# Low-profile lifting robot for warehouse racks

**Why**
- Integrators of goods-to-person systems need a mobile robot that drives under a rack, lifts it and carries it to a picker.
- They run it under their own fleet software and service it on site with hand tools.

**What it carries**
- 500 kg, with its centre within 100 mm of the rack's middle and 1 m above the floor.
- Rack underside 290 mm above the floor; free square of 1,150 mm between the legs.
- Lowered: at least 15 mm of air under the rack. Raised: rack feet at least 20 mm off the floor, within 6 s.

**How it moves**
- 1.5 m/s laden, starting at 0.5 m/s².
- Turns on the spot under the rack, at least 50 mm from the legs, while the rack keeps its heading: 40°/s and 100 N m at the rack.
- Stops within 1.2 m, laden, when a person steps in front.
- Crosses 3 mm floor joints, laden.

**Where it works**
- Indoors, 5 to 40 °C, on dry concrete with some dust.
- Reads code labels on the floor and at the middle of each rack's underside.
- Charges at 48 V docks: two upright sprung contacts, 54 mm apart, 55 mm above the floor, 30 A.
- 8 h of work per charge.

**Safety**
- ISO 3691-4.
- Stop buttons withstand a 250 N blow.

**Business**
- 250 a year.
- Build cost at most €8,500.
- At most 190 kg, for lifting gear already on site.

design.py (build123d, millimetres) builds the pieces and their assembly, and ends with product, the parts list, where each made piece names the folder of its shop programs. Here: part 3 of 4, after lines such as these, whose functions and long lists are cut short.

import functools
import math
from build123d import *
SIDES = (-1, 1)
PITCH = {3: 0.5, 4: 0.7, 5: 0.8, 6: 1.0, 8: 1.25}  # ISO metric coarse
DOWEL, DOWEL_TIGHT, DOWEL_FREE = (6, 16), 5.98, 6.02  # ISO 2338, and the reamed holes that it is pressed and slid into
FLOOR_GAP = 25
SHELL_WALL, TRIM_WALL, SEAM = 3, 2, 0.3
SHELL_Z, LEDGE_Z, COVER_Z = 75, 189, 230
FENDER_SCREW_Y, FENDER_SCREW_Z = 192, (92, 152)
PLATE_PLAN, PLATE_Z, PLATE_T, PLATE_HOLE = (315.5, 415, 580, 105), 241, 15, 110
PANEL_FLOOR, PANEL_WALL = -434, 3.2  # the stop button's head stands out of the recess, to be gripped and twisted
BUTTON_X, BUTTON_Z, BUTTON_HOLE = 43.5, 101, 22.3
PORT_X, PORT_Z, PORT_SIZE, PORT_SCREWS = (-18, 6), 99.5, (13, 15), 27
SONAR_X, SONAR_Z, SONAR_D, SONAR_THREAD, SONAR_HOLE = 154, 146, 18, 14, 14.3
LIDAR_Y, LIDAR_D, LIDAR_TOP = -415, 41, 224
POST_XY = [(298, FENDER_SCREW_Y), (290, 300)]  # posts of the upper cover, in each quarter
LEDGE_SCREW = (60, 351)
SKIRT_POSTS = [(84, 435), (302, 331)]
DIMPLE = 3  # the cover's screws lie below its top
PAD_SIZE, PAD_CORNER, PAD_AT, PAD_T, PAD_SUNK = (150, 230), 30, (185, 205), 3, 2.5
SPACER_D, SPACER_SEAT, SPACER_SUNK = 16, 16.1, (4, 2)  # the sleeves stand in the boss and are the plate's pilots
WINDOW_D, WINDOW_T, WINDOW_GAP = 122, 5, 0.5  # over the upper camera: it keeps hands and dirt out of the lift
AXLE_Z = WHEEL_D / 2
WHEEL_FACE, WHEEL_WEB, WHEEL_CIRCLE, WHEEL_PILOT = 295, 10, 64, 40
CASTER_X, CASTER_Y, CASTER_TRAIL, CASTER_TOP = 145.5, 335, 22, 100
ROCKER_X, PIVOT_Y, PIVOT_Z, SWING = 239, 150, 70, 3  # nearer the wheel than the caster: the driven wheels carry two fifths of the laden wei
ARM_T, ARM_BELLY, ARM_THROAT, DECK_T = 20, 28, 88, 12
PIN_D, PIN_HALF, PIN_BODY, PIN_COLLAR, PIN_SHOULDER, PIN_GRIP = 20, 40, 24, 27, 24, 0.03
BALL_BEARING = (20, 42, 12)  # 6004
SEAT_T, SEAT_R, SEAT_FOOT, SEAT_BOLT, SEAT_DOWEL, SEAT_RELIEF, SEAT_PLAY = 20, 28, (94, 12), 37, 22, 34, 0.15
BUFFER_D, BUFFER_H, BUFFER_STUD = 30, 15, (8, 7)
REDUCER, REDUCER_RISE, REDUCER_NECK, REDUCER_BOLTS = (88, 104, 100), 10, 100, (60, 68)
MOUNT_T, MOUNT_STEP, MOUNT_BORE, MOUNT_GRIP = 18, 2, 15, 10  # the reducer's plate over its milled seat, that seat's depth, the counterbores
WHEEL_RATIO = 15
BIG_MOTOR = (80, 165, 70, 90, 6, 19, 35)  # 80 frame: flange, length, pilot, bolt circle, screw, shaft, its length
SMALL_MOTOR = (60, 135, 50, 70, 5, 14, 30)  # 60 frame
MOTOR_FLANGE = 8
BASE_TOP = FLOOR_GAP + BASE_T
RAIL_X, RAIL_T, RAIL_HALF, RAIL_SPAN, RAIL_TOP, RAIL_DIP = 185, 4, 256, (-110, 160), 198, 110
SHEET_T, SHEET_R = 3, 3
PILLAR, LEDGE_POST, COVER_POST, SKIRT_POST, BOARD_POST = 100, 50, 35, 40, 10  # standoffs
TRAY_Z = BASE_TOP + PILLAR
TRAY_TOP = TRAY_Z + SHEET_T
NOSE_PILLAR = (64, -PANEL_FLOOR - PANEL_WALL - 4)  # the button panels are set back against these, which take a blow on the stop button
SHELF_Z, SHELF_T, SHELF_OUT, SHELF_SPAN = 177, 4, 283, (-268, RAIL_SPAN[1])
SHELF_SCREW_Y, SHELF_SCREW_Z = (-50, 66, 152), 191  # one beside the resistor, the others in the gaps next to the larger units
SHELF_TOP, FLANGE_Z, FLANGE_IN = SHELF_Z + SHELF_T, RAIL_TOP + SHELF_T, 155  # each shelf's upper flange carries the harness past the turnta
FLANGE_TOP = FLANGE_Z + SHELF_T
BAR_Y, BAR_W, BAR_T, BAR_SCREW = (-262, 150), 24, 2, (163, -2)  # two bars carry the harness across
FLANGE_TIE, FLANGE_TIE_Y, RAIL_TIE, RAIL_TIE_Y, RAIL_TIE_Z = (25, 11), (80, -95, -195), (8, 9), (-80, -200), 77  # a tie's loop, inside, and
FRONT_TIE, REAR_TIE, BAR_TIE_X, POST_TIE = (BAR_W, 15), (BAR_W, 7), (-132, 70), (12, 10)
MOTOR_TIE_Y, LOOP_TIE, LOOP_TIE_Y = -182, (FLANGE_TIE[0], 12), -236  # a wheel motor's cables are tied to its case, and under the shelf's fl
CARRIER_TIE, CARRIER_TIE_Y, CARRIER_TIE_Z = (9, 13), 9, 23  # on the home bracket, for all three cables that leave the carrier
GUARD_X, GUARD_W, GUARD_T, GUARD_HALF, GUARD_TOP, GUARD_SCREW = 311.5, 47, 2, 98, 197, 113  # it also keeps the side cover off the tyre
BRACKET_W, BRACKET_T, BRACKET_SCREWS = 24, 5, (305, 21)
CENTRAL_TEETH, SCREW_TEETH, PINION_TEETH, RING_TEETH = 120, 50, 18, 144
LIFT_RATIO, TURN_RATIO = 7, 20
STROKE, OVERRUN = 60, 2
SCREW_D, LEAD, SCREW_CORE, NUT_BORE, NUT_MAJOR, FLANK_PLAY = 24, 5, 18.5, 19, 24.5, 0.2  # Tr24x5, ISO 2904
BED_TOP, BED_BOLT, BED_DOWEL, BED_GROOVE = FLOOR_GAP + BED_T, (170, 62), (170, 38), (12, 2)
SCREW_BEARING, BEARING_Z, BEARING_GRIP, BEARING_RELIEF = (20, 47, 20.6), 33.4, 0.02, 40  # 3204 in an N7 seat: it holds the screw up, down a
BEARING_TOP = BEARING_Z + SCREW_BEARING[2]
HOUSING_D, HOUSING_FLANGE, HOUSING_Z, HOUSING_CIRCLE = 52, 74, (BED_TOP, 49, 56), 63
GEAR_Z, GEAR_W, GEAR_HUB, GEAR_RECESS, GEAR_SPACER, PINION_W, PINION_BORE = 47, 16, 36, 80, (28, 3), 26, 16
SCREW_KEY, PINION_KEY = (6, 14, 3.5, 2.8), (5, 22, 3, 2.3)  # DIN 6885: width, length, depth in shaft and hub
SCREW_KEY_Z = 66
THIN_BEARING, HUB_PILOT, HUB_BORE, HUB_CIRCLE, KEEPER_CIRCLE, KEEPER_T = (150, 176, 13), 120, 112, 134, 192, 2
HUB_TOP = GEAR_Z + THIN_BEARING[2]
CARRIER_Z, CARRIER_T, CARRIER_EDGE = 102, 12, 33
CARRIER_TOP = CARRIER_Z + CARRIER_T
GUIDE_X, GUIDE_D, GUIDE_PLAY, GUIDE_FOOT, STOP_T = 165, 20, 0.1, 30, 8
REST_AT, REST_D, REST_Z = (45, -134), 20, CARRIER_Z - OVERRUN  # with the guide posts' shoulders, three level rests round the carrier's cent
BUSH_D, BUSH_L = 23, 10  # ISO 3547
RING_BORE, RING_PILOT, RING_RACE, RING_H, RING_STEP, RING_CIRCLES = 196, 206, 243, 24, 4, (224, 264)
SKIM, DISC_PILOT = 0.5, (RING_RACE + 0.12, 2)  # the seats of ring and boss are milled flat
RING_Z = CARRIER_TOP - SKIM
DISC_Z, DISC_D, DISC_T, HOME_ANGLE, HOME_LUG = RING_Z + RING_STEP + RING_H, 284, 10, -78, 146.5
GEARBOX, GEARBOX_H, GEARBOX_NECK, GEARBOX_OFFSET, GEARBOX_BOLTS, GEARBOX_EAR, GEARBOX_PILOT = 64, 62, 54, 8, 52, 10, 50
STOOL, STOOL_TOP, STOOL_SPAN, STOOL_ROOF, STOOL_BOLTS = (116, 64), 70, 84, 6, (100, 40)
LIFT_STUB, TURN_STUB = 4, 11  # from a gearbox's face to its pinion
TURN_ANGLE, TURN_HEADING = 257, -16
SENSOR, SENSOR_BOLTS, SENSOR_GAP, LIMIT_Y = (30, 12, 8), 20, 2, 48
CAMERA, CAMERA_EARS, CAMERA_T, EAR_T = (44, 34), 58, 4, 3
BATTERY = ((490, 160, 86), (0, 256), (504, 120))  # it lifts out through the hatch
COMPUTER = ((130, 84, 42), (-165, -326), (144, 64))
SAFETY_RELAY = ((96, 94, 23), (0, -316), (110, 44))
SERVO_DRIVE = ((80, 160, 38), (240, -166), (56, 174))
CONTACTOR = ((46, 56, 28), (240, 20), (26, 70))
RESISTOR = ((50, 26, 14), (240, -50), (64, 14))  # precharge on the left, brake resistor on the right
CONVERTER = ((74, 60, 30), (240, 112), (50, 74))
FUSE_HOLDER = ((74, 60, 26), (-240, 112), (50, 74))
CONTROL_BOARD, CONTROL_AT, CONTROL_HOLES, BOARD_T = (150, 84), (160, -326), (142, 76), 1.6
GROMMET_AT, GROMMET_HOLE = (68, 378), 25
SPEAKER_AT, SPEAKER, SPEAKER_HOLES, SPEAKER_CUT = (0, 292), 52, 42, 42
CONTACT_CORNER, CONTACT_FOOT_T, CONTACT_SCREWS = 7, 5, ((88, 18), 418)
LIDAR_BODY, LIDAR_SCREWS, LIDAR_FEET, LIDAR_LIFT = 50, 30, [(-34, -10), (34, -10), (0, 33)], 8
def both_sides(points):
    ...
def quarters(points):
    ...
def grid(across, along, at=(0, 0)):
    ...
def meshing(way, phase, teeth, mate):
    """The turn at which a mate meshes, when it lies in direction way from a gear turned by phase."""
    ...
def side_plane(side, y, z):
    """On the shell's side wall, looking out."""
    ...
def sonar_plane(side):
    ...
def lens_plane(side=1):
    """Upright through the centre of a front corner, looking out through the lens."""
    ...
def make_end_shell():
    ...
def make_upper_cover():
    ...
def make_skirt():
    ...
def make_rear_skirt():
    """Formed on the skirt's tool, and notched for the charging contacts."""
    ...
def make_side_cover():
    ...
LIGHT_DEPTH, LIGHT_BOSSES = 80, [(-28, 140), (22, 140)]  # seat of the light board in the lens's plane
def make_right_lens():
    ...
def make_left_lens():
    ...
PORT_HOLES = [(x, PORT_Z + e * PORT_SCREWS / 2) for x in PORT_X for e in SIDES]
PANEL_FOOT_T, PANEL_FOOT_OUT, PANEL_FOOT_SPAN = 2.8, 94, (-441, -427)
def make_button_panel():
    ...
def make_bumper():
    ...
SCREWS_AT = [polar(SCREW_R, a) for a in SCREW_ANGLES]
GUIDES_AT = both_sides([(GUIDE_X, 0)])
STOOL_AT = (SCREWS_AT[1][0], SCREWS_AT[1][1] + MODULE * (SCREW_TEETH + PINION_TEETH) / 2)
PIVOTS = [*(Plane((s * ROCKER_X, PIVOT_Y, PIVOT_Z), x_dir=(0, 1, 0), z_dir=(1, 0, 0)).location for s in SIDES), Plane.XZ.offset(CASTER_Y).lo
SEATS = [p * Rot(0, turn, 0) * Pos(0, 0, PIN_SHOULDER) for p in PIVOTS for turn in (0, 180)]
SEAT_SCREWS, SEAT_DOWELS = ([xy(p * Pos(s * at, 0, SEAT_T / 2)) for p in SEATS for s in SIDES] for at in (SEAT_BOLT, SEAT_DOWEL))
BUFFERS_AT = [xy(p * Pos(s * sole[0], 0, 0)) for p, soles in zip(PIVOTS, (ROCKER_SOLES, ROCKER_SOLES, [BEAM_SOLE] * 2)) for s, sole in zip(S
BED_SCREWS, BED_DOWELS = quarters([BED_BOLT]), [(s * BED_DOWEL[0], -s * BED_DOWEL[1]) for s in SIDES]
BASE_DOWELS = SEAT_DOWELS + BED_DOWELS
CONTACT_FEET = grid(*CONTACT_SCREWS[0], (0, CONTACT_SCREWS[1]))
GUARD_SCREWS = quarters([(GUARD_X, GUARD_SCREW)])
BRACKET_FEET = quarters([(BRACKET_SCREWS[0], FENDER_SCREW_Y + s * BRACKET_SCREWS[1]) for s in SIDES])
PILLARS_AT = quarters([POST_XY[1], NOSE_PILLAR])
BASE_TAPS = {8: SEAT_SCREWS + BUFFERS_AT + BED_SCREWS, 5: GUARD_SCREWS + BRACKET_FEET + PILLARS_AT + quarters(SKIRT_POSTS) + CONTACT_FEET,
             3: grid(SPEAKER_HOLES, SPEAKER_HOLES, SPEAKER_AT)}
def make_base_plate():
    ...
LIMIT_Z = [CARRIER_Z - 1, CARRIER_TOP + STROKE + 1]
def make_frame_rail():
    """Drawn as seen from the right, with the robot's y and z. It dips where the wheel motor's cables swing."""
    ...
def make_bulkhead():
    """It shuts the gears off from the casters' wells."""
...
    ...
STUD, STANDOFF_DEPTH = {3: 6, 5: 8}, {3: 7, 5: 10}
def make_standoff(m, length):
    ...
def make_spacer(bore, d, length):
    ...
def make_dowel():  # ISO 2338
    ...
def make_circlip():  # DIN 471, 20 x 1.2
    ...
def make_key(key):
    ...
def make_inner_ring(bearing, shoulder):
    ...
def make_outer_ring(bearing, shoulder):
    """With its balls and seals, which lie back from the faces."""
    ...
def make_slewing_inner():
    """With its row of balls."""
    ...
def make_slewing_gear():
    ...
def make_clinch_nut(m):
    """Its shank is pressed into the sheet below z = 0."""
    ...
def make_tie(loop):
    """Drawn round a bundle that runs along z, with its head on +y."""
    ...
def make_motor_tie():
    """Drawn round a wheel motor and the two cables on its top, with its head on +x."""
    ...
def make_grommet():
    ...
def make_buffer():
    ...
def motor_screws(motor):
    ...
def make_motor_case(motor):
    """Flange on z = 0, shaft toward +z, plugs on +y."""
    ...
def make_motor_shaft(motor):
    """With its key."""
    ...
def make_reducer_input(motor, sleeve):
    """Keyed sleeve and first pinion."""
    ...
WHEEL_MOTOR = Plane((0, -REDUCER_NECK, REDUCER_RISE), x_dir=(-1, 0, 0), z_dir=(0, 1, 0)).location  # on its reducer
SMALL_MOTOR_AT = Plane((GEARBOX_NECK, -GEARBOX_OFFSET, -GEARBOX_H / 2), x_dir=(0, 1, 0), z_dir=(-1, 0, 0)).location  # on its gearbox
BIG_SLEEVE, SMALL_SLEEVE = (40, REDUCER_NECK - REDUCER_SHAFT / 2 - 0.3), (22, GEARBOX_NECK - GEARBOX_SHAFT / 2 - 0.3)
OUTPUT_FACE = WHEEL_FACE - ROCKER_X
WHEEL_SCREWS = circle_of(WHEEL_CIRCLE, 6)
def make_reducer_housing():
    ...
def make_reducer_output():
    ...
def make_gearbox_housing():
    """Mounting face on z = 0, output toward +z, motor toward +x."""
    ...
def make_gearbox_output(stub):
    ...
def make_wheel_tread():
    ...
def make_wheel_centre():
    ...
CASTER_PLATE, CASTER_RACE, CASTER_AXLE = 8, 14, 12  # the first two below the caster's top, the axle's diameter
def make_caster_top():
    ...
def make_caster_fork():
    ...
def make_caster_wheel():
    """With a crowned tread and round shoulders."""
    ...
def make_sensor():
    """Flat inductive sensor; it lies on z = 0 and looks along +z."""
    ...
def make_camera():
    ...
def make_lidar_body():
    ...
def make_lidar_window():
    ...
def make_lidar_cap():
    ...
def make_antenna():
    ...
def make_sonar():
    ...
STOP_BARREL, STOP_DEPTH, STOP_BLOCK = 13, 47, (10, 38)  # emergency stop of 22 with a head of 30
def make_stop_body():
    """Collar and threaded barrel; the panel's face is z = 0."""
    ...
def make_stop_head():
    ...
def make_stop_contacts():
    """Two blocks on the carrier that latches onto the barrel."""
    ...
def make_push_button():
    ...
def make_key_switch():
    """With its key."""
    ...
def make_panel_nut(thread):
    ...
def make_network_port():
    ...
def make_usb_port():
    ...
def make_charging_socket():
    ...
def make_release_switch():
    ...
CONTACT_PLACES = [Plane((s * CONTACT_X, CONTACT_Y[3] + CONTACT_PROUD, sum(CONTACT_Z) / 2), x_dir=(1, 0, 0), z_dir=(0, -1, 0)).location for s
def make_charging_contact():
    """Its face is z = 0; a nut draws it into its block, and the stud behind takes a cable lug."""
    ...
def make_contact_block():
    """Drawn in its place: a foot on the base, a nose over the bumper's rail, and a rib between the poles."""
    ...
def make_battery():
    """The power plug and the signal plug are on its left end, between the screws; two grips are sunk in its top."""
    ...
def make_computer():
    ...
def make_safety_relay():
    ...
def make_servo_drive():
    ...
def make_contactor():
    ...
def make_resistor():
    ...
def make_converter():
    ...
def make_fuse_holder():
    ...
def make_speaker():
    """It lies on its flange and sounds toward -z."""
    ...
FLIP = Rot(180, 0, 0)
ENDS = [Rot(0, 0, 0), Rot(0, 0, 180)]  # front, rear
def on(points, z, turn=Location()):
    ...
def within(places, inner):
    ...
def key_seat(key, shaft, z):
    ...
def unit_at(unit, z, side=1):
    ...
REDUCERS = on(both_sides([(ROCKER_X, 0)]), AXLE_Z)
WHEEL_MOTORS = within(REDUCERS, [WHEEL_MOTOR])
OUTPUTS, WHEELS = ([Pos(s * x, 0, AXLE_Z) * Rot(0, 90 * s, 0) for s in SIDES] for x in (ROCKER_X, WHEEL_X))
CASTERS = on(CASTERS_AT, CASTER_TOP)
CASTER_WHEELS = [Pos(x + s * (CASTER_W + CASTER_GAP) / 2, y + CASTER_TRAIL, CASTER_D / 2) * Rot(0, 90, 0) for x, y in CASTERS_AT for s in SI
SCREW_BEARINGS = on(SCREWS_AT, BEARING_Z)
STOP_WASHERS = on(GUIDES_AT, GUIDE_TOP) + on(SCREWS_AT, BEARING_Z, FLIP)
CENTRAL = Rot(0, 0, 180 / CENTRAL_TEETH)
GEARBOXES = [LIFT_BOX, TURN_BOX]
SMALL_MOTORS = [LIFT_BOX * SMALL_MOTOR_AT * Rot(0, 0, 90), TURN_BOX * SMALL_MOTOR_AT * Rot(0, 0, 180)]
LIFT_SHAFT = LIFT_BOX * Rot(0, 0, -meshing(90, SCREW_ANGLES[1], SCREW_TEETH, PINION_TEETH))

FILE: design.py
TURN_SHAFT = TURN_BOX * Rot(0, 0, meshing(TURN_ANGLE, 0, RING_TEETH, PINION_TEETH) - TURN_HEADING)
PINIONS = [LIFT_SHAFT * Pos(0, 0, LIFT_STUB), TURN_SHAFT * Pos(0, 0, TURN_STUB)]
CAMERA_Z = HUB_TOP + SHEET_T + LEDGE_POST
CAMERAS = [Pos(0, 0, CAMERA_Z + CAMERA_T), Pos(0, 0, CAMERA_Z) * Rot(0, 0, 90) * FLIP]  # looking up, looking down
INWARD = Plane((0, 0, 0), x_dir=(0, 1, 0), z_dir=(-1, 0, 0)).location
SENSORS = [*(Pos(RAIL_X, LIMIT_Y, z) * INWARD for z in LIMIT_Z), HOME * Pos(0, 0, HOME_Z) * INWARD]
LIDAR_PLATES = within(ENDS, [Pos(0, LIDAR_Y, TRAY_TOP + LIDAR_LIFT)])
LIDAR, ANTENNA = within(LIDAR_PLATES, [Pos(0, 0, SHEET_T)])
PANELS = within(ENDS, [Plane.XZ.offset(-PANEL_FLOOR).location])
POWER_BUTTONS, STOP_BUTTONS = (within(PANELS, [Pos(s * BUTTON_X, BUTTON_Z)]) for s in SIDES)
PORTS = within(PANELS, on([(x, PORT_Z) for x in PORT_X], -PANEL_WALL))
SONARS = within(ENDS, [sonar_plane(s).location for s in SIDES])
LIGHT_MIDDLE = (LIGHT_BOSSES[0][0] + LIGHT_BOSSES[1][0]) / 2
LIGHTS = within(ENDS, [lens_plane(s).location * Pos(s * LIGHT_MIDDLE, LIGHT_BOSSES[0][1], LIGHT_DEPTH - BOARD_T) for s in SIDES])
CONTROL = Pos(*CONTROL_AT, TRAY_TOP + BOARD_POST)
WASHER_T = 1.2
ALONG_Y, ALONG_X = Plane.XZ.location, Plane.YZ.location
FLANGE_TIES = [Pos(s * (FLANGE_IN + FLANGE_TIE[0] / 2), y, FLANGE_TOP + 4 - FLANGE_TIE[1] / 2) * ALONG_Y for s in SIDES for y in FLANGE_TIE_Y]
FRONT_TIES = [Pos(x, BAR_Y[0] - FRONT_TIE[0] / 2, FLANGE_TOP + BAR_T + 7 - FRONT_TIE[1] / 2) * ALONG_X for x in BAR_TIE_X]
REAR_TIES = [Pos(x, BAR_Y[1] + REAR_TIE[0] / 2, FLANGE_TOP + REAR_TIE[1] / 2) * ALONG_X for x in BAR_TIE_X]
RAIL_TIES = [Pos(RAIL_TIE[0] / 2 - RAIL_X - RAIL_T, y, RAIL_TIE_Z) * ALONG_Y * Rot(0, 0, -90) for y in RAIL_TIE_Y]
MOTOR_TIES = [Pos(s * ROCKER_X, MOTOR_TIE_Y, AXLE_Z + REDUCER_RISE) * turn * ALONG_Y for s, turn in zip(SIDES, ENDS[::-1])]
LOOP_TIES = [Pos(s * (FLANGE_IN + LOOP_TIE[0] / 2), LOOP_TIE_Y, FLANGE_TOP - LOOP_TIE[1] / 2) * ALONG_Y * FLIP for s in SIDES]
CARRIER_TIES = [HOME * Pos(HOME_REACH - SHEET_T + CARRIER_TIE[0] / 2, e * CARRIER_TIE_Y, CARRIER_TIE_Z) * ALONG_Y * Rot(0, 0, 90) for e in SIDES]
POST_TIE_AT = Pos(CAMERA_POSTS[2][0], CAMERA_POSTS[2][1] - 2, CAMERA_Z - 20) * Rot(0, 0, 90)

if __name__ == "__main__":
    cap, button, sunk, standoff, clinch, tie = (functools.cache(f) for f in (make_cap_screw, make_button_screw, make_sunk_screw, make_standoff, make_clinch_nut, make_tie))
    base_plate, frame_rail, bulkhead, bumper_rail, bumper = make_base_plate(), make_frame_rail(), make_bulkhead(), make_bumper_rail(), make_bumper()
    rocker_arm, reducer_plate, caster_plate, beam_plate, beam_web = make_rocker_arm(), make_reducer_plate(), make_caster_plate(), make_beam_plate(), make_beam_web()
    pivot_hub, pivot_pin, bearing_seat, buffer, circlip = make_pivot_hub(), make_pivot_pin(), make_bearing_seat(), make_buffer(), make_circlip()
    inner_ring, outer_ring, screw_inner, screw_outer = make_inner_ring(BALL_BEARING, 27), make_outer_ring(BALL_BEARING, 27), make_inner_ring(SCREW_BEARING, 30), make_outer_ring(SCREW_BEARING, 30)
    lift_bed, gear_spacer, dowel = make_lift_bed(), make_spacer(PIN_D + 0.1, *GEAR_SPACER), make_dowel()
    thin_inner, thin_outer, slewing_inner, slewing_gear = make_inner_ring(THIN_BEARING, 159), make_outer_ring(THIN_BEARING, 159), make_slewing_inner(), make_slewing_gear()

    reducer_housing, reducer_input, reducer_output = make_reducer_housing(), make_reducer_input(BIG_MOTOR, BIG_SLEEVE), make_reducer_output()
    big_case, big_shaft, small_case, small_shaft = make_motor_case(BIG_MOTOR), make_motor_shaft(BIG_MOTOR), make_motor_case(SMALL_MOTOR), make_motor_shaft(SMALL_MOTOR)
    gearbox, gearbox_input, lift_output, turn_output = make_gearbox_housing(), make_reducer_input(SMALL_MOTOR, SMALL_SLEEVE), make_gearbox_output(LIFT_STUB), make_gearbox_output(TURN_STUB)
    wheel_tread, wheel_centre, caster_top, caster_fork, caster_wheel = make_wheel_tread(), make_wheel_centre(), make_caster_top(), make_caster_fork(), make_caster_wheel()
    screw_housing, lift_screw, lift_nut, screw_gear, pinion = make_screw_housing(), make_lift_screw(), make_lift_nut(), make_screw_gear(), make_pinion()
    central_gear, keeper_ring, gear_hub, clamp_ring, camera_plate = make_central_gear(), make_keeper_ring(), make_gear_hub(), make_clamp_ring(), make_camera_plate()
    guide_post, stop_washer, motor_stool, lift_carrier, home_bracket = make_guide_post(), make_stop_washer(), make_motor_stool(), make_lift_carrier(), make_home_bracket()
    screw_key, pinion_key, washer, bush = make_key(SCREW_KEY), make_key(PINION_KEY), make_spacer(5.3, 20, WASHER_T), make_spacer(GUIDE_D + 0.04, BUSH_D, BUSH_L)
    turntable_disc, central_boss, load_plate, plate_pad, camera_window = make_turntable_disc(), make_central_boss(), make_load_plate(), make_plate_pad(), make_camera_window()
    plate_spacer, lidar_spacer = make_spacer(8.4, SPACER_D, SPACER_Z[1] - SPACER_Z[0]), make_spacer(5.3, 10, LIDAR_LIFT)
    electronics_tray, battery_tray, left_shelf, right_shelf, cable_bar = make_electronics_tray(), make_battery_tray(), make_left_shelf(), make_right_shelf(), make_cable_bar()
    wheel_guard, side_bracket, lidar_plate, control_board, light_board = make_wheel_guard(), make_side_bracket(), make_lidar_plate(), make_control_board(), make_light_board()
    end_shell, upper_cover, skirt, side_cover = make_end_shell(), make_upper_cover(), make_skirt(), make_side_cover()
    left_lens, right_lens, button_panel, tapping_screw = make_left_lens(), make_right_lens(), make_button_panel(), make_tapping_screw()
    sensor, camera, sonar, sonar_nut, antenna, speaker = make_sensor(), make_camera(), make_sonar(), make_panel_nut(SONAR_THREAD), make_antenna(), make_speaker()
    lidar_body, lidar_window, lidar_cap = make_lidar_body(), make_lidar_window(), make_lidar_cap()
    stop_body, stop_head, stop_contacts, push_button, button_nut = make_stop_body(), make_stop_head(), make_stop_contacts(), make_push_button(), make_panel_nut(22)
    network_port, usb_port, key_switch, release_switch, charging_socket = make_network_port(), make_usb_port(), make_key_switch(), make_release_switch(), make_charging_socket()
    contact_block, charging_contact, resistor = make_contact_block(), make_charging_contact(), make_resistor()
    rear_bulkhead, rest_post, rear_skirt, motor_tie = make_rear_bulkhead(), make_rest_post(), make_rear_skirt(), make_motor_tie()
    battery, computer, safety_relay, servo_drive = make_battery(), make_computer(), make_safety_relay(), make_servo_drive()
    contactor, converter, fuse_holder, grommet = make_contactor(), make_converter(), make_fuse_holder(), make_grommet()

    assembly = Compound(children=[
        Pos(0, 0, FLOOR_GAP) * base_plate,  # Base plate-1
        *[Plane.YZ.offset(s * (RAIL_X + RAIL_T / 2) - RAIL_T / 2).location * frame_rail for s in SIDES],  # Frame rail
        Plane.XZ.offset(RAIL_HALF - RAIL_T).location * bulkhead,  # Bulkhead-1
        Plane.XZ.offset(-RAIL_HALF).location * rear_bulkhead,  # Rear bulkhead-1
        *[end * bumper_rail for end in ENDS],  # Bumper rail
        *[end * bumper for end in ENDS],  # Bumper
        *[p * buffer for p in on(BUFFERS_AT, BASE_TOP)],  # Buffer
        *[p * dowel for p in on(BASE_DOWELS, FLOOR_GAP)],  # Base dowel
        *[Plane.YZ.offset(s * ROCKER_X - ARM_T / 2).location * rocker_arm for s in SIDES],  # Rocker arm
        *[Pos(s * ROCKER_X, 0, MOUNT_Z) * reducer_plate for s in SIDES],  # Reducer plate
        *[p * turn * caster_plate for p, turn in zip(CASTERS[2:], ENDS[::-1])],  # Caster plate
        Pos(0, -CASTER_Y, CASTER_TOP) * beam_plate,  # Beam plate-1
        PIVOTS[2] * Pos(0, 0, -ARM_T / 2) * beam_web,  # Beam web-1
        *[p * pivot_hub for p in PIVOTS],  # Pivot hub
        *[p * pivot_pin for p in PIVOTS],  # Pivot pin
        *[p * bearing_seat for p in SEATS],  # Bearing seat
        *[p * cap(8, 20) for p in on(SEAT_SCREWS, BASE_TOP + SEAT_FOOT[1])],  # Seat screw
        *[p * inner_ring for p in SEATS],  # Bearing inner ring
        *[p * outer_ring for p in SEATS],  # Bearing outer ring
        *[p * circlip for p in within(SEATS, [Pos(0, 0, BALL_BEARING[2])])],  # Circlip
        *[p * reducer_housing for p in REDUCERS],  # Wheel reducer housing
        *[p * reducer_input for p in WHEEL_MOTORS],  # Wheel reducer input
        *[p * reducer_output for p in OUTPUTS],  # Wheel reducer output
        *[p * cap(8, 25) for p in within(REDUCERS, on(grid(*REDUCER_BOLTS), REDUCER[2] / 2 + MOUNT_GRIP))],  # Reducer screw
        *[p * dowel for p in within(REDUCERS, on(REDUCER_DOWELS, (REDUCER[2] - DOWEL[1]) / 2))],  # Reducer dowel
        *[p * big_case for p in WHEEL_MOTORS],  # Wheel motor
        *[p * big_shaft for p in WHEEL_MOTORS],  # Wheel motor rotor
        *[p * cap(6, 20) for p in within(WHEEL_MOTORS, on(motor_screws(BIG_MOTOR), -MOTOR_FLANGE, FLIP))],  # Wheel motor screw
        *[p * wheel_centre for p in WHEELS],  # Wheel centre
        *[p * wheel_tread for p in WHEELS],  # Wheel tread
        *[p * cap(8, 20) for p in within(OUTPUTS, on(WHEEL_SCREWS, OUTPUT_FACE + WHEEL_WEB))],  # Wheel screw
        *[p * caster_top for p in CASTERS],  # Caster top
        *[p * caster_fork for p in CASTERS],  # Caster fork
        *[p * caster_wheel for p in CASTER_WHEELS],  # Caster wheel
        *[p * button(8, 20) for p in within(CASTERS, on(CASTER_SCREWS, -CASTER_PLATE, FLIP))],  # Caster screw
        Location() * lift_bed,  # Lift bed-1
        *[p * cap(8, 16) for p in on(BED_SCREWS, BED_TOP)],  # Bed screw
        *[p * screw_housing for p in on(SCREWS_AT, 0)],  # Screw housing
        *[p * button(5, 16) for p in on(HOUSING_SCREWS, HOUSING_Z[1])],  # Housing screw
        *[p * screw_inner for p in SCREW_BEARINGS],  # Screw bearing inner ring
        *[p * screw_outer for p in SCREW_BEARINGS],  # Screw bearing outer ring
        *[p * gear_spacer for p in on(SCREWS_AT, BEARING_TOP)],  # Gear spacer
        *[p * lift_screw for p in NUTS],  # Lift screw
        *[p * key_seat(SCREW_KEY, PIN_D, SCREW_KEY_Z) * screw_key for p in NUTS],  # Gear key
        *[p * screw_gear for p in NUTS],  # Screw gear
        *[p * lift_nut for p in NUTS],  # Lift nut
        *[p * button(5, 20) for p in on(NUT_SCREWS, CARRIER_TOP)],  # Nut screw
        Location() * gear_hub,  # Gear hub-1
        *[p * sunk(5, 30) for p in on(HUB_SCREWS, HUB_TOP)],  # Hub screw
        Pos(0, 0, GEAR_Z) * thin_inner,  # Gear bearing inner ring-1
        Pos(0, 0, GEAR_Z) * thin_outer,  # Gear bearing outer ring-1
        CENTRAL * central_gear,  # Central gear-1
        CENTRAL * Pos(0, 0, GEAR_Z - KEEPER_T) * keeper_ring,  # Keeper ring-1
        *[CENTRAL * p * button(4, 10) for p in on(KEEPER_SCREWS, GEAR_Z - KEEPER_T, FLIP)],  # Keeper screw
        Pos(0, 0, HUB_TOP) * clamp_ring,  # Clamp ring-1
        *[p * standoff(5, LEDGE_POST) for p in on(CAMERA_POSTS, HUB_TOP + SHEET_T)],  # Camera post
        Pos(0, 0, CAMERA_Z) * camera_plate,  # Camera plate-1
        *[p * button(5, 10) for p in on(CAMERA_POSTS, CAMERA_Z + CAMERA_T)],  # Camera plate screw
        *[p * camera for p in CAMERAS],  # Code camera
        *[p * button(4, 8) for p in within(CAMERAS, on(CAMERA_SCREWS[::2], CAMERA_T))],  # Camera screw
        *[p * guide_post for p in on(GUIDES_AT, 0)],  # Guide post
        *[p * sunk(8, 20) for p in on(GUIDES_AT, FLOOR_GAP, FLIP)],  # Guide screw
        Pos(*REST_AT, 0) * rest_post,  # Rest post-1
        Pos(*REST_AT, BASE_TOP) * FLIP * sunk(8, 20),  # Rest screw-1
        *[p * stop_washer for p in STOP_WASHERS],  # Stop washer
        *[p * Pos(0, 0, STOP_T) * sunk(8, 20) for p in STOP_WASHERS],  # Stop screw
        Pos(*STOOL_AT, STOOL_TOP) * motor_stool,  # Motor stool-1
        *[p * sunk(6, 35) for p in on(STOOL_SCREWS, STOOL_TOP)],  # Stool screw
        LIFT_BOX * gearbox,  # Lift gearbox housing-1
        SMALL_MOTORS[0] * gearbox_input,  # Lift gearbox input-1
        LIFT_SHAFT * lift_output,  # Lift gearbox output-1
        TURN_BOX * gearbox,  # Turn gearbox housing-1
        SMALL_MOTORS[1] * gearbox_input,  # Turn gearbox input-1
        TURN_SHAFT * turn_output,  # Turn gearbox output-1
        *[p * cap(5, 16) for p in within(GEARBOXES, on(GEARBOX_SCREWS, -GEARBOX_EAR, FLIP))],  # Gearbox screw
        *[p * small_case for p in SMALL_MOTORS],  # Servo motor
        *[p * small_shaft for p in SMALL_MOTORS],  # Servo motor rotor
        *[p * cap(5, 16) for p in within(SMALL_MOTORS, on(motor_screws(SMALL_MOTOR), -MOTOR_FLANGE, FLIP))],  # Servo motor screw
        *[p * pinion for p in PINIONS],  # Pinion
        *[p * key_seat(PINION_KEY, PINION_BORE, PINION_W / 2) * pinion_key for p in PINIONS],  # Pinion key
        *[p * Pos(0, 0, PINION_W) * washer for p in PINIONS],  # Pinion washer
        *[p * Pos(0, 0, PINION_W + WASHER_T) * button(5, 12) for p in PINIONS],  # Pinion screw
        Pos(0, 0, CARRIER_Z) * lift_carrier,  # Lift carrier-1
        *[p * bush for p in on(GUIDES_AT, CARRIER_Z + (CARRIER_T - BUSH_L) / 2)],  # Guide bush
        HOME * home_bracket,  # Home bracket-1
        *[HOME * p * button(4, 10) for p in on(HOME_FEET, SHEET_T)],  # Home bracket screw
        *[p * sensor for p in SENSORS],  # Inductive sensor
        *[p * cap(3, 8) for p in within(SENSORS, on(both_sides([(SENSOR_BOLTS / 2, 0)]), SENSOR[2] - 3))],  # Sensor screw
        Pos(0, 0, RING_Z) * slewing_inner,  # Slewing ring inner-1
        Pos(0, 0, RING_Z) * slewing_gear,  # Slewing ring gear-1
        *[p * cap(8, 25) for p in on(RING_SCREWS, RING_Z + RING_H - 9)],  # Ring screw
        Pos(0, 0, DISC_Z) * turntable_disc,  # Turntable disc-1
        *[p * sunk(8, 20) for p in on(DISC_SCREWS, DISC_Z + DISC_T)],  # Disc screw
        Location() * central_boss,  # Central boss-1
        *[p * cap(8, 25) for p in on(BOSS_SCREWS, DISC_Z - DISC_PILOT[1], FLIP)],  # Boss screw
        *[p * plate_spacer for p in on(PLATE_SCREWS, SPACER_Z[0])],  # Plate spacer
        Pos(0, 0, PLATE_Z) * load_plate,  # Load plate-1
        Pos(0, 0, PLATE_Z + PLATE_T - WINDOW_GAP - WINDOW_T) * camera_window,  # Camera window-1
        *[p * plate_pad for p in on(quarters([PAD_AT]), PLATE_Z + PLATE_T - PAD_SUNK)],  # Plate pad
        *[p * sunk(8, 40) for p in on(PLATE_SCREWS, PLATE_Z + PLATE_T)],  # Plate screw
        Location() * left_shelf,  # Left shelf-1
        Location() * right_shelf,  # Right shelf-1
        *[Pos(s * (RAIL_X + RAIL_T + SHELF_T), y, SHELF_SCREW_Z) * Rot(0, 90 * s, 0) * button(4, 8) for s in SIDES for y in SHELF_SCREW_Y],  # Shelf screw
        *[p * cable_bar for p in BARS],  # Cable bar
        *[p * button(4, 6) for p in on(BAR_SCREWS, FLANGE_TOP + BAR_T)],  # Bar screw
        *[p * tie(FLANGE_TIE) for p in FLANGE_TIES],  # Flange tie
        *[p * tie(FRONT_TIE) for p in FRONT_TIES],  # Front tie
        *[p * tie(REAR_TIE) for p in REAR_TIES],  # Rear tie
        *[p * tie(RAIL_TIE[::-1]) for p in RAIL_TIES],  # Rail tie
        POST_TIE_AT * tie(POST_TIE),  # Post tie-1
        *[p * motor_tie for p in MOTOR_TIES],  # Motor tie
        *[p * tie(LOOP_TIE) for p in LOOP_TIES],  # Loop tie
        *[p * tie(CARRIER_TIE[::-1]) for p in CARRIER_TIES],  # Carrier tie
        *[Pos(s * GUARD_X, 0, 0) * Rot(0, 0, 90) * wheel_guard for s in SIDES],  # Wheel guard
        *[p * button(5, 10) for p in on(GUARD_SCREWS, BASE_TOP + GUARD_T)],  # Guard screw
        *[Pos(0, e * FENDER_SCREW_Y, 0) * turn * side_bracket for e in SIDES for turn in ENDS[::-1]],  # Side bracket
        *[p * button(5, 12) for p in on(BRACKET_FEET, BASE_TOP + BRACKET_T)],  # Bracket screw
        *[p * standoff(5, PILLAR) for p in on(PILLARS_AT, BASE_TOP)],  # Tray pillar
        Pos(0, 0, TRAY_Z) * electronics_tray,  # Electronics tray-1
        Pos(0, 0, TRAY_Z) * battery_tray,  # Battery tray-1
        *[p * clinch(5) for p in on(FRONT_NUTS[5] + REAR_NUTS[5], TRAY_Z, FLIP)],  # Tray nut
        *[p * clinch(4) for p in on(FRONT_NUTS[4], TRAY_Z, FLIP)],  # Unit nut
        *[p * grommet for p in on(quarters([GROMMET_AT]), TRAY_Z)],  # Grommet
        *[p * button(5, 10) for p in on(quarters([NOSE_PILLAR]), TRAY_TOP)],  # Tray screw
        *[p * standoff(5, LEDGE_POST) for p in on(quarters([POST_XY[1], LEDGE_SCREW]), TRAY_TOP)],  # Ledge post
        unit_at(BATTERY, TRAY_TOP) * battery,  # Battery-1
        *[p * button(5, 10) for p in on(feet_of(BATTERY), TRAY_TOP + EAR_T)],  # Battery screw
        unit_at(COMPUTER, TRAY_TOP) * computer,  # Computer-1
        unit_at(SAFETY_RELAY, TRAY_TOP) * safety_relay,  # Safety relay-1
        *[unit_at(SERVO_DRIVE, SHELF_TOP, s) * servo_drive for s in SIDES],  # Servo drive
        *[unit_at(CONTACTOR, SHELF_TOP, s) * contactor for s in SIDES],  # Contactor
        unit_at(CONVERTER, SHELF_TOP) * converter,  # Converter-1
        unit_at(FUSE_HOLDER, SHELF_TOP) * fuse_holder,  # Fuse holder-1
        unit_at(RESISTOR, SHELF_TOP, -1) * resistor,  # Precharge unit-1
        unit_at(RESISTOR, SHELF_TOP) * resistor,  # Brake resistor-1
        *[p * button(4, 8) for p in on(FRONT_NUTS[4], TRAY_TOP + EAR_T) + on(shelf_taps(-1) + shelf_taps(1), SHELF_TOP + EAR_T)],  # Unit screw
        *[p * standoff(3, BOARD_POST) for p in on(BOARD_POSTS, TRAY_TOP)],  # Board post
        CONTROL * control_board,  # Control board-1
        *[CONTROL * p * button(3, 6) for p in on(grid(*CONTROL_HOLES), BOARD_T)],  # Board screw
        Pos(*SPEAKER_AT, BASE_TOP) * speaker,  # Speaker-1
        *[p * button(3, 8) for p in on(BASE_TAPS[3], BASE_TOP + EAR_T)],  # Speaker screw
        Location() * contact_block,  # Contact block-1
        *[p * charging_contact for p in CONTACT_PLACES],  # Charging contact
        *[p * button(5, 12) for p in on(CONTACT_FEET, BASE_TOP + CONTACT_FOOT_T)],  # Contact block screw
        *[p * lidar_spacer for p in within(LIDAR_PLATES, on(LIDAR_FEET, -LIDAR_LIFT))],  # Lidar spacer
        *[p * lidar_plate for p in LIDAR_PLATES],  # Lidar plate
        *[p * button(5, 16) for p in within(LIDAR_PLATES, on(LIDAR_FEET, SHEET_T))],  # Lidar plate screw
        LIDAR * lidar_body,  # Lidar body-1
        LIDAR * lidar_window,  # Lidar window-1
        LIDAR * lidar_cap,  # Lidar cap-1
        ANTENNA * antenna,  # Antenna-1
        *[p * button(4, 8) for p in within(LIDAR_PLATES, on(LIDAR_HOLES, 0, FLIP))],  # Lidar screw
        *[p * standoff(5, SKIRT_POST) for p in on(quarters(SKIRT_POSTS), BASE_TOP)],  # Skirt post
        ENDS[0] * skirt,  # Skirt-1
        ENDS[1] * rear_skirt,  # Rear skirt-1
        *[end * button_panel for end in ENDS],  # Button panel
        *[p * button(5, 10) for p in on(quarters(SKIRT_POSTS[:1]), SHELL_Z + PANEL_FOOT_T - 0.03) + on(quarters(SKIRT_POSTS[1:]), SHELL_Z)],  # Skirt screw
        *[p * stop_body for p in STOP_BUTTONS],  # Stop button body
        *[p * stop_head for p in STOP_BUTTONS],  # Stop button head
        *[p * stop_contacts for p in STOP_BUTTONS],  # Stop button contacts
        POWER_BUTTONS[0] * push_button,  # Power button-1
        POWER_BUTTONS[1] * key_switch,  # Key switch-1
        *[p * Pos(0, 0, -PANEL_WALL) * button_nut for p in STOP_BUTTONS + POWER_BUTTONS],  # Button nut
        PORTS[0] * network_port,  # Network port-1
        PORTS[1] * usb_port,  # USB port-1
        PORTS[2] * release_switch,  # Brake release switch-1
        PORTS[3] * charging_socket,  # Charging socket-1
        *[p * button(3, 8) for p in within(PANELS, on(PORT_HOLES, 0))],  # Port screw
        *[end * end_shell for end in ENDS],  # End shell
        *[end * left_lens for end in ENDS],  # Left lens
        *[end * right_lens for end in ENDS],  # Right lens
        *[p * light_board for p in LIGHTS],  # Light board
        *[p * tapping_screw for p in within(LIGHTS, on(LIGHT_HOLES, 0, FLIP))],  # Light screw
        *[p * sonar for p in SONARS],  # Sonar
        *[p * Pos(0, 0, -SHELL_WALL - 0.08) * sonar_nut for p in SONARS],  # Sonar nut
        *[p * button(5, 10) for p in on(quarters([LEDGE_SCREW]), LEDGE_Z)],  # Ledge screw
        *[p * standoff(5, COVER_POST) for p in on(quarters(POST_XY), LEDGE_Z)],  # Cover post
        Location() * upper_cover,  # Upper cover-1
        *[p * button(5, 10) for p in on(quarters(POST_XY), COVER_Z - DIMPLE)],  # Cover screw
        *[side_plane(s, 0, FLOOR_GAP).location * side_cover for s in SIDES],  # Side cover
        *[side_plane(s, e * FENDER_SCREW_Y, z).offset(TRIM_WALL).location * button(5, 10) for s in SIDES for e in SIDES for z in FENDER_SCREW_Z],  # Side cover screw
    ])

    # ---- Pieces

    def made(material, finish, *names):
        return {name: {"folder": name.lower().replace(" ", "_"), "material": material, "finish": finish} for name in names}

    def standard(size, *names, finish="zinc steel"):
        return {name: {"bought": size, "finish": finish} for name in names}

    def locked(size, *names, **more):
        return standard(f"{size} with thread lock", *names, **more)

    def patched(size, *names, **more):
        """Through plastic or a board: run in to 0.5 N m only, and held by a dry patch that doesn't attack ABS."""
        return standard(f"{size} with nylon locking patch", *names, **more)

    def part(name, material, finish, grams, *threads, **more):
        return {"bought": name, "material": material, "finish": finish, "grams": grams, **({"threads": sum(threads, [])} if threads else {}), **more}

    def spot(place, x=0.0, y=0.0, z=0.0):
        return [round(v, 3) for v in (place * Pos(x, y, z)).position]

    def way(place, x=0.0, y=0.0, z=1.0):
        return [round(v, 6) for v in (place * Pos(x, y, z)).position - place.position]

    def thread(places, d, depth, male=False, pitch=None):
        return [{"male": male, "d": d, "pitch": pitch or PITCH[d], "from": spot(p), "to": spot(p, z=-depth)} for p in places]

    def post(m, length):
        return part(f"hexagon standoff M{m} x {length}, male and female", "steel", "zinc steel", round(standoff(m, length).volume * 0.00785, 1),
                    thread([Location()], m, STUD[m], True), thread([Pos(0, 0, length)], m, STANDOFF_DEPTH[m]))

    def motor_taps(motor, place):
        return thread([place * p for p in on(motor_screws(motor), 0, FLIP)], motor[4], 2 * motor[4])

    def gearbox_parts(name, ratio, newton_metres, stub):
        sold = f"right-angle single-stage hypoid gearbox {ratio}:1, 60 frame, {newton_metres} N m, sealed"
        return {f"{name} gearbox housing": part(sold, "aluminium", "dark grey paint", 1300, motor_taps(SMALL_MOTOR, SMALL_MOTOR_AT)), f"{name} gearbox input": part(sold, "steel", "steel", 120),
                f"{name} gearbox output": part(sold, "steel", "steel", 230, thread([Pos(0, 0, stub + PINION_W - 0.5)], 5, 14))}

    WHEEL_REDUCER = f"right-angle hypoid planetary wheel reducer {WHEEL_RATIO}:1, 110 N m, flange output on taper roller bearings for 6 kN, oil seal"
    BIG_SERVO = "brushless servo motor 48 V 750 W 2.4 N m 3000 rpm 20 A, with 3.2 N m 24 V spring brake and 17-bit absolute encoder"
    SMALL_SERVO = "brushless servo motor 48 V 400 W 1.27 N m 3000 rpm 11 A, with 1.5 N m 24 V spring brake and 17-bit absolute encoder"
    DRIVE_WHEEL, TWIN_CASTER = "polyurethane drive wheel 180 x 45 on an iron centre, 450 kg", "twin-wheel swivel castor 75 x 38.5, polyurethane, 400 kg"
    ANGULAR, THIN = "double-row angular contact ball bearing 3204 2RS, 20 x 47 x 20.6, 19 kN", "thin section bearing 150 x 176 x 13, four-point, sealed, 23 kN"
    DOCK = "charging contact block 60 V 30 A with two brass plates 40 x 20, for an upright dock with sprung shoes"
    SLEWING = "four-point slewing ring bearing 196 x 292 x 28, 144 outer teeth of module 2, sealed, 120 kN, 4 kN m"
    SCANNER, STOP = "2D lidar 24 V 4 W, 25 m, Ethernet, with protective field output", "emergency stop button 22 mm, 30 mm head, twist release, 2 NC"
    port_taps = thread(on([(0, e * PORT_SCREWS / 2) for e in SIDES], 0), 3, 8)
    lidar_taps = thread(on(LIDAR_HOLES, 0, FLIP), 4, 8)

    pieces = {
        **made("structural steel S355", "black paint", "Base plate"),
        **made("mild steel S235", "black paint", "Frame rail", "Bulkhead", "Rear bulkhead", "Bumper rail", "Wheel guard", "Side bracket"),
        **made("mild steel S235", "dark grey paint", "Rocker arm", "Reducer plate", "Caster plate", "Beam plate", "Beam web", "Lift carrier", "Turntable disc"),
        **made("structural steel S355", "dark grey paint", "Pivot hub"),
        **made("mild steel S235", "zinc steel", "Keeper ring", "Clamp ring", "Camera plate", "Stop washer", "Home bracket", "Lidar plate", "Electronics tray", "Battery tray", "Left shelf", "Right shelf", "Cable bar"),
        **made("steel C45", "blackened steel", "Screw housing", "Screw gear", "Central gear", "Rest post"),
        **made("mild steel S235", "blackened steel", "Bearing seat", "Motor stool"),
        **made("structural steel S355", "blackened steel", "Lift bed"),
        **made("steel C45", "steel", "Pivot pin", "Lift screw", "Guide post"),
        **made("alloy steel 42CrMo4", "blackened steel", "Pinion"),
        **made("phosphor bronze", "bronze", "Lift nut"),
        **made("aluminium 6061-T6", "aluminium", "Gear hub"),
        **made("aluminium 6061-T6", "black paint", "Central boss", "Load plate"),
        **made("rubber", "black rubber", "Plate pad"),
        **made("ABS", "#c4c6c5 paint", "End shell", "Upper cover"),
        **made("ABS", "black plastic", "Skirt", "Rear skirt", "Side cover", "Button panel"),
        **made("PC", "#05708a plastic", "Left lens", "Right lens"),
        **made("PC", "clear", "Camera window"),
        **made("FR4", "green plastic", "Control board", "Light board"),
        **locked("ISO4762 M8x20", "Seat screw", "Wheel screw"),
        **locked("ISO4762 M8x16", "Bed screw"),
        **locked("ISO4762 M8x25", "Reducer screw", "Ring screw", "Boss screw"),
        **locked("ISO4762 M6x20", "Wheel motor screw"),
        **locked("ISO4762 M5x16", "Gearbox screw", "Servo motor screw"),
        **locked("ISO7380 M8x20", "Caster screw"),
        **locked("ISO7380 M5x20", "Nut screw"),
        **locked("ISO7380 M5x16", "Lidar plate screw", "Housing screw"),
        **locked("ISO7380 M5x12", "Pinion screw", "Bracket screw"),
        **locked("ISO7380 M5x10", "Camera plate screw", "Guard screw", "Tray screw", "Battery screw"),
        **locked("ISO7380 M4x10", "Keeper screw", "Home bracket screw"),
        **locked("ISO7380 M4x8", "Camera screw", "Shelf screw"),
        **locked("ISO7380 M4x6", "Bar screw"),
        **locked("ISO7380 M3x8", "Speaker screw", finish="blackened steel"),
        **locked("ISO10642 M8x40", "Plate screw", finish="blackened steel"),
        **locked("ISO10642 M8x20", "Disc screw", "Stop screw", "Guide screw", "Rest screw"),
        **locked("ISO10642 M6x35", "Stool screw"),
        **locked("ISO10642 M5x30", "Hub screw"),
        **patched("ISO4762 M3x8", "Sensor screw"),
        **patched("ISO7380 M5x10", "Skirt screw", "Ledge screw", "Cover screw"),
        **patched("ISO7380 M5x10", "Side cover screw", finish="blackened steel"),
        **patched("ISO7380 M4x8", "Unit screw", "Lidar screw"),
        **patched("ISO7380 M5x12", "Contact block screw"),
        **patched("ISO7380 M3x8", "Port screw", finish="blackened steel"),
        **patched("ISO7380 M3x6", "Board screw"),
        **standard("CLINCH M5", "Tray nut"),
        **standard("CLINCH M4", "Unit nut"),
        **standard("TAPPING 2.9x9.5", "Light screw"),
        **standard("ISO2338 6x16", "Base dowel", "Reducer dowel", finish="steel"),
        **standard("BEARING 6004", "Bearing inner ring", "Bearing outer ring", finish="steel"),
        "Camera post": post(5, LEDGE_POST), "Ledge post": post(5, LEDGE_POST), "Tray pillar": post(5, PILLAR), "Skirt post": post(5, SKIRT_POST), "Cover post": post(5, COVER_POST), "Board post": post(3, BOARD_POST),
        "Plate spacer": part("spacer sleeve 8.4 x 16 x 12", "steel", "zinc steel", 14), "Lidar spacer": part("spacer sleeve 5.3 x 10 x 8", "aluminium", "aluminium", 1.2),
        "Circlip": part("external circlip DIN 471 20 x 1.2", "spring steel", "blackened steel", 1.3, flexible=True),
        "Gear key": part("parallel key DIN 6885 A 6 x 6 x 14", "steel C45", "steel", 3.6), "Pinion key": part("parallel key DIN 6885 A 5 x 5 x 22", "steel C45", "steel", 4.1),
        "Pinion washer": part("large washer 5.3 x 20 x 1.2", "steel", "zinc steel", 2.8),
        "Guide bush": part("wrapped bush 20 x 23 x 10, PTFE lined", "steel", "bronze", 7.5),
        **{f"{place} tie": part("cable tie 3.6 x 140, nylon, 180 N", "PA6", "black plastic", 0.5, flexible=True) for place in ("Flange", "Front", "Rear", "Rail", "Post", "Loop", "Carrier")},
        "Motor tie": part("cable tie 3.6 x 370, heat-stabilised nylon, 180 N", "PA6", "black plastic", 1.5, flexible=True),
        "Grommet": part("rubber grommet for a hole of 25 in sheet of 3", "rubber EPDM", "black rubber", 3),
        "Buffer": part("rubber buffer 30 x 15 with M8 stud, 70 Shore A", "rubber", "black rubber", 24, thread([Location()], *BUFFER_STUD, True)),
        "Screw bearing inner ring": part(ANGULAR, "bearing steel", "steel", 55), "Screw bearing outer ring": part(ANGULAR, "bearing steel", "steel", 105),
        "Gear spacer": part("spacer ring 20 x 28 x 3, ground", "steel", "steel", 7),
        "Gear bearing inner ring": part(THIN, "bearing steel", "steel", 220), "Gear bearing outer ring": part(THIN, "bearing steel", "steel", 360),
        "Slewing ring inner": part(SLEWING, "alloy steel 42CrMo4", "steel", 2800),
        "Slewing ring gear": part(SLEWING, "alloy steel 42CrMo4", "steel", 3400, thread(on(DISC_SCREWS, RING_STEP + RING_H), 8, RING_H)),
        "Wheel reducer housing": part(WHEEL_REDUCER, "aluminium", "dark grey paint", 3100, thread(on(grid(*REDUCER_BOLTS), REDUCER[2] / 2), 8, 16), motor_taps(BIG_MOTOR, WHEEL_MOTOR)),
        "Wheel reducer input": part(WHEEL_REDUCER, "steel", "steel", 400),
        "Wheel reducer output": part(WHEEL_REDUCER, "steel", "steel", 1900, thread(on(WHEEL_SCREWS, OUTPUT_FACE), 8, 11.5)),
        **gearbox_parts("Lift", LIFT_RATIO, 30, LIFT_STUB), **gearbox_parts("Turn", TURN_RATIO, 40, TURN_STUB),
        "Wheel motor": part(BIG_SERVO, "aluminium", "black paint", 2500), "Wheel motor rotor": part(BIG_SERVO, "steel", "steel", 900),
        "Servo motor": part(SMALL_SERVO, "aluminium", "black paint", 1300), "Servo motor rotor": part(SMALL_SERVO, "steel", "steel", 420),
        "Wheel centre": part(DRIVE_WHEEL, "cast iron", "black paint", 2000), "Wheel tread": part(DRIVE_WHEEL, "polyurethane", "#2b2b2b plastic", 420),
        "Caster top": part(TWIN_CASTER, "steel", "zinc steel", 790),
        "Caster fork": part(TWIN_CASTER, "steel", "dark grey paint", 750), "Caster wheel": part(TWIN_CASTER, "polyurethane", "#4f1f1d plastic", 310),
        "Bumper": part("foam safety bumper 15 high, 14 to 32 deep, made to shape, self-adhesive, two-wire with 8k2 end resistor, 24 V", "rubber EPDM", "black rubber", 300),
        "Inductive sensor": part("flat inductive proximity sensor 24 V PNP, 4 mm", "PBT", "#e0a800 plastic", 12),
        "Code camera": part("code-reading camera 24 V 3 W with ring light, Ethernet", "aluminium", "black paint", 130),
        "Sonar": part("ultrasonic sensor 24 V 0.5 W, M14 x 1", "PBT", "#d2d4d3 plastic", 8, thread([Location()], SONAR_THREAD, 22, True, 1)),
        "Sonar nut": part("panel nut M14 x 1", "PA6", "black plastic", 1.2, thread([Location()], SONAR_THREAD, 6, pitch=1)),
        "Lidar body": part(SCANNER, "aluminium", "black paint", 130, lidar_taps), "Lidar window": part(SCANNER, "PC", "#220a07 plastic", 40), "Lidar cap": part(SCANNER, "PC", "black plastic", 10),
        "Antenna": part("dome antenna, Wi-Fi 2.4 and 5 GHz", "ASA", "black plastic", 60, lidar_taps),
        "Stop button body": part(STOP, "PA6", "black plastic", 14, thread([Location()], 22, STOP_BARREL, True, 1.5)), "Stop button head": part(STOP, "PA6", "#f01e28 plastic", 9),
        "Stop button contacts": part(STOP, "PA6", "grey plastic", 28),
        "Power button": part("push button 22 mm, stainless, momentary, two poles, 24 V 3 A", "stainless steel", "#c8cac9 paint", 34, thread([Location()], 22, 16, True, 1.5)),
        "Key switch": part("key switch 22 mm, two positions, 24 V 3 A", "stainless steel", "#c8cac9 paint", 48, thread([Location()], 22, 16, True, 1.5)),
        "Brake release switch": part("flanged panel push button, momentary, two poles, 24 V 1 A", "PBT", "#1c1e22 plastic", 14, port_taps),
        "Charging socket": part("shrouded two-pole panel socket 60 V 10 A, for a hand charger", "PBT", "#1c1e22 plastic", 14, port_taps),
        "Button nut": part("panel nut M22 x 1.5", "PA6", "black plastic", 2, thread([Location()], 22, 6, pitch=1.5)),
        "Network port": part("RJ45 panel socket", "PVC", "#1c1e22 plastic", 14, port_taps), "USB port": part("USB A panel socket", "PVC", "#1c1e22 plastic", 14, port_taps),
        "Contact block": part(DOCK, "PA6", "black plastic", 120), "Charging contact": part(DOCK, "brass", "brass", 38),
        "Battery": part("LiFePO4 battery pack 48 V 30 Ah, 120 A peak, with BMS protection, thermistor, isolating contactor, wake input and CAN", "steel", "#2f5fa8 paint", 15000),
        "Computer": part("fanless navigation computer 24 V 25 W with Wi-Fi, IMU, CAN and four Ethernet ports", "aluminium", "dark grey paint", 750),
        "Safety relay": part("configurable two-channel safety relay 24 V 3 W for stop buttons, bumpers and a scanner, with delayed outputs, monitored reset, feedback input and CAN", "PA6", "#e8c400 plastic", 280),
        "Servo drive": part("two-axis servo drive 48 V, 25 A rated and 60 A peak an axis, CAN, STO, safe speed limit, limit inputs, brake chopper, two brake outputs", "aluminium", "black paint", 700),
        "Contactor": part("DC contactor 48 V 150 A, 24 V coil with suppressor, mirror contact", "PA6", "black plastic", 260),
        "Precharge unit": part("precharge unit 48 V: 22 ohm resistor and relay with 24 V coil", "aluminium", "aluminium", 45),
        "Brake resistor": part("brake resistor 2.2 ohm in an aluminium case, 1.2 kJ a pulse", "aluminium", "aluminium", 45),
        "Converter": part("DC-DC converter 48 V to 24 V 8 A, fused", "aluminium", "aluminium", 280),
        "Fuse holder": part("fuse holder with 80 A main fuse and branch fuses of 40 A and 10 A, 58 V", "PA6", "#b02018 plastic", 120),
        "Speaker": part("speaker 8 ohm 3 W, 52 mm", "steel", "black paint", 90),
    }

    # ---- What moves

    def copies(name, first=1, last=None):
        return [f"{name}-{k}" for k in range(first, (last or first) + 1)]

    def share(k, **counts):
        """The copies of the k-th of several like groups."""
        return [c for name, count in counts.items() for c in copies(name.replace("_", " "), (k - 1) * count + 1, k * count)]

    def hinge(name, parent, place, axis=None, **more):
        return {"name": name, "type": "hinge", "on": parent, "moves": name, "at": spot(place), "axis": axis or way(place), **more}

    X, Y, Z = [1, 0, 0], [0, 1, 0], [0, 0, 1]
    HANDS, SWINGERS = ("left", "right"), ("left rocker", "right rocker", "beam")
    bodies, joints, couples, stops, joins = {"chassis": ["Base plate-1"]}, [], [], [], []

    for k, name in enumerate(SWINGERS, 1):
        bodies[name] = share(k, Pivot_hub=1, Pivot_pin=1, Bearing_inner_ring=2, Circlip=2)
        joints.append(hinge(name, "chassis", PIVOTS[k - 1], range=[-SWING, SWING], holds_by="load"))
        arm = f"Rocker arm-{k}" if k < 3 else "Beam web-1"
        stops += [{"joint": name, "at": -s * SWING, "between": [arm, "Base plate-1"]} for s in SIDES]
        joins += [[f"Pivot hub-{k}", arm, "weld"], [f"Pivot pin-{k}", f"Pivot hub-{k}", "press"]]
    bodies["beam"] += ["Beam plate-1", "Beam web-1"]
    for k, hand in enumerate(HANDS, 1):
        bodies[f"{hand} rocker"] += share(k, Rocker_arm=1, Reducer_plate=1, Caster_plate=1, Wheel_reducer_housing=1, Reducer_screw=4, Reducer_dowel=2, Wheel_motor=1, Wheel_motor_screw=4, Motor_tie=1)
        bodies[f"{hand} wheel"] = share(k, Wheel_reducer_output=1, Wheel_centre=1, Wheel_tread=1, Wheel_screw=6)
        bodies[f"{hand} rotor"] = share(k, Wheel_motor_rotor=1, Wheel_reducer_input=1)
        joints += [hinge(f"{hand} wheel", f"{hand} rocker", WHEELS[k - 1], X), hinge(f"{hand} rotor", f"{hand} rocker", WHEEL_MOTORS[k - 1])]
        couples.append({"follows": f"{hand} rotor", "drive": f"{hand} wheel", "ratio": WHEEL_RATIO, "between": share(k, Wheel_reducer_input=1, Wheel_reducer_output=1), "unit": True})
        joins += [[f"Rocker arm-{k}", plate, "weld"] for plate in share(k, Reducer_plate=1, Caster_plate=1)]
        joins += [[pin, f"Reducer plate-{k}", "press"] for pin in share(k, Reducer_dowel=2)] + [[f"Motor tie-{k}", f"Wheel motor-{k}", "tie"]]
    for k, parent in enumerate(("beam", "beam", *SWINGERS[:2]), 1):
        bodies[parent] += share(k, Caster_top=1, Caster_screw=4)
        bodies[f"swivel {k}"] = share(k, Caster_fork=1)
        joints.append(hinge(f"swivel {k}", parent, CASTERS[k - 1]))
        for w in (2 * k - 1, 2 * k):
            bodies[f"caster wheel {w}"] = share(w, Caster_wheel=1)
            joints.append(hinge(f"caster wheel {w}", f"swivel {k}", CASTER_WHEELS[w - 1], X))

    bodies["carrier"] = ["Lift carrier-1", "Home bracket-1", "Inductive sensor-3", "Slewing ring inner-1", "Turn gearbox housing-1", *share(3, Sensor_screw=2),
                         *share(1, Lift_nut=4, Nut_screw=16, Guide_bush=2, Home_bracket_screw=2, Carrier_tie=2, Ring_screw=8), *share(2, Gearbox_screw=4, Servo_motor=1, Servo_motor_screw=4)]
    bodies["turntable"] = share(1, Slewing_ring_gear=1, Turntable_disc=1, Disc_screw=8, Central_boss=1, Boss_screw=8, Plate_spacer=8, Load_plate=1, Plate_pad=4, Camera_window=1, Plate_screw=8)
    bodies["central gear"] = share(1, Central_gear=1, Gear_bearing_outer_ring=1, Keeper_ring=1, Keeper_screw=4)
    joints += [{"name": "lift", "type": "slide", "on": "chassis", "moves": "carrier", "at": [0, 0, CARRIER_Z], "axis": Z, "range": [0, STROKE]},
               hinge("turntable", "carrier", Pos(0, 0, DISC_Z)), hinge("central gear", "chassis", Pos(0, 0, GEAR_Z))]
    couples += [{"follows": "screw 2", "drive": "lift", "ratio": -360 / LEAD, "between": ["Lift screw-2", "Lift nut-2"]},
                {"follows": "central gear", "drive": "screw 2", "ratio": -SCREW_TEETH / CENTRAL_TEETH, "between": ["Central gear-1", "Screw gear-2"]}]
    for k, place in enumerate(NUTS, 1):
        bodies[f"screw {k}"] = share(k, Lift_screw=1, Gear_key=1, Screw_gear=1, Gear_spacer=1, Screw_bearing_inner_ring=1) + share(2 + k, Stop_washer=1, Stop_screw=1)
        joints.append(hinge(f"screw {k}", "chassis", place * Pos(0, 0, BEARING_Z)))
        if k != 2:
            couples.append({"follows": f"screw {k}", "drive": "central gear", "ratio": -CENTRAL_TEETH / SCREW_TEETH, "between": [f"Screw gear-{k}", "Central gear-1"]})
    for k, (name, parent, driver, gear, teeth, ratio) in enumerate([("Lift", "chassis", "screw 2", "Screw gear-2", SCREW_TEETH, LIFT_RATIO), ("Turn", "carrier", "turntable", "Slewing ring gear-1", RING_TEETH, TURN_RATIO)], 1):
        shaft, rotor = f"{name.lower()} pinion", f"{name.lower()} rotor"
        bodies[shaft] = [f"{name} gearbox output-1", *share(k, Pinion=1, Pinion_key=1, Pinion_washer=1, Pinion_screw=1)]
        bodies[rotor] = [f"Servo motor rotor-{k}", f"{name} gearbox input-1"]
        joints += [hinge(shaft, parent, PINIONS[k - 1], Z), hinge(rotor, parent, SMALL_MOTORS[k - 1])]
        couples += [{"follows": shaft, "drive": driver, "ratio": -teeth / PINION_TEETH, "between": [f"Pinion-{k}", gear]},
                    {"follows": rotor, "drive": shaft, "ratio": ratio, "between": [f"{name} gearbox input-1", f"{name} gearbox output-1"], "unit": True}]

    joins += [[plate, "Base plate-1", "weld"] for plate in share(1, Frame_rail=2, Bulkhead=1, Rear_bulkhead=1, Bumper_rail=2)]
    joins += [[wall, rail, "weld"] for wall in share(1, Bulkhead=1, Rear_bulkhead=1) for rail in copies("Frame rail", 1, 2)] + [["Beam web-1", "Beam plate-1", "weld"]]
    # Pads, window and lenses are bonded with an elastic glue, since plastic and rubber grow more than what they lie on
    joins += [[liner, "Lift carrier-1", "press"] for liner in copies("Guide bush", 1, 2)] + [[inlay, "Load plate-1", "glue"] for inlay in share(1, Plate_pad=4, Camera_window=1)]
    joins += [[copy, "Lift bed-1", "press"] for copy in share(1, Screw_bearing_outer_ring=4, Guide_post=2)] + [[pin, "Base plate-1", "press"] for pin in share(1, Base_dowel=len(BASE_DOWELS))]
    for k in (1, 2):
        joins += [[lens, f"End shell-{k}", "glue"] for lens in share(k, Left_lens=1, Right_lens=1)]
        joins.append([f"Bumper-{k}", f"Bumper rail-{k}", "glue"])
    CLINCHED = {"Electronics tray-1": share(1, Tray_nut=5, Unit_nut=8), "Battery tray-1": copies("Tray nut", 6, 14)}
    TIED = {"Left shelf-1": share(1, Flange_tie=3, Loop_tie=1), "Right shelf-1": share(2, Flange_tie=3, Loop_tie=1), "Frame rail-1": share(1, Rail_tie=2),
            "Home bracket-1": share(1, Carrier_tie=2), "Cable bar-1": share(1, Front_tie=2), "Cable bar-2": share(1, Rear_tie=2), "Camera post-3": ["Post tie-1"]}
    joins += [[copy, holder, word] for word, held in (("press", CLINCHED), ("tie", TIED)) for holder, names in held.items() for copy in names]

    # ---- Order of assembly

    def put(names, source=Z, travel=320, sign=1, **more):
        return {"put": [names] if isinstance(names, str) else names, "from": [sign * v for v in source], "travel": travel, **more}

    def first(*names):
        return {"put": list(names)}

    def each(**counts):
        return put(share(1, **counts))

    def group(name, *steps):
        return {"group": name, "steps": list(steps)}

    def pivot_steps(k):
        steps = [put(f"Pivot pin-{k}", way(PIVOTS[k - 1]), 90)]
        for j in (2 * k - 1, 2 * k):
            steps += [put(names, way(SEATS[j - 1]), 110) for names in (share(j, Bearing_inner_ring=1, Bearing_outer_ring=1), f"Circlip-{j}", f"Bearing seat-{j}")]
        return steps

    def caster_steps(k):
        return [put(share(k, Caster_top=1, Caster_fork=1, Caster_wheel=2), sign=-1), put(share(k, Caster_screw=4), sign=-1)]

    def rocker(k, side):
        return group(SWINGERS[k - 1], first(f"Rocker arm-{k}"), put(f"Pivot hub-{k}", X, 60), put(f"Reducer plate-{k}"), put(f"Caster plate-{k}"), put(share(k, Reducer_dowel=2), sign=-1), *pivot_steps(k),
                     put(share(k, Wheel_reducer_housing=1, Wheel_reducer_input=1, Wheel_reducer_output=1), sign=-1), put(share(k, Reducer_screw=4)),
                     put(share(k, Wheel_motor=1, Wheel_motor_rotor=1), Y, 60, -1), put(share(k, Wheel_motor_screw=4), Y, 200, -1), {"put": [f"Motor tie-{k}"], "in_place": "tied"},
                     put(share(k, Wheel_centre=1, Wheel_tread=1), X, 60, side), put(share(k, Wheel_screw=6), X, 60, side), *caster_steps(k + 2))

    def gearmotor(k, name):
        out, back = way(PINIONS[k - 1]), way(SMALL_MOTORS[k - 1], z=-1)
        return group(f"{name.lower()} gearmotor", first(*(f"{name} gearbox {p}-1" for p in ("housing", "input", "output"))), put(f"Pinion key-{k}", way(PINIONS[k - 1], 1, 0, 0), 100),
                     *(put(c, out, 60) for c in share(k, Pinion=1, Pinion_washer=1, Pinion_screw=1)),
                     put(share(k, Servo_motor=1, Servo_motor_rotor=1), back, 60), put(share(k, Servo_motor_screw=4), back, 170))

    def sensor_steps(k):
        return [put(f"Inductive sensor-{k}"), put(share(k, Sensor_screw=2), way(SENSORS[k - 1]), 30)]
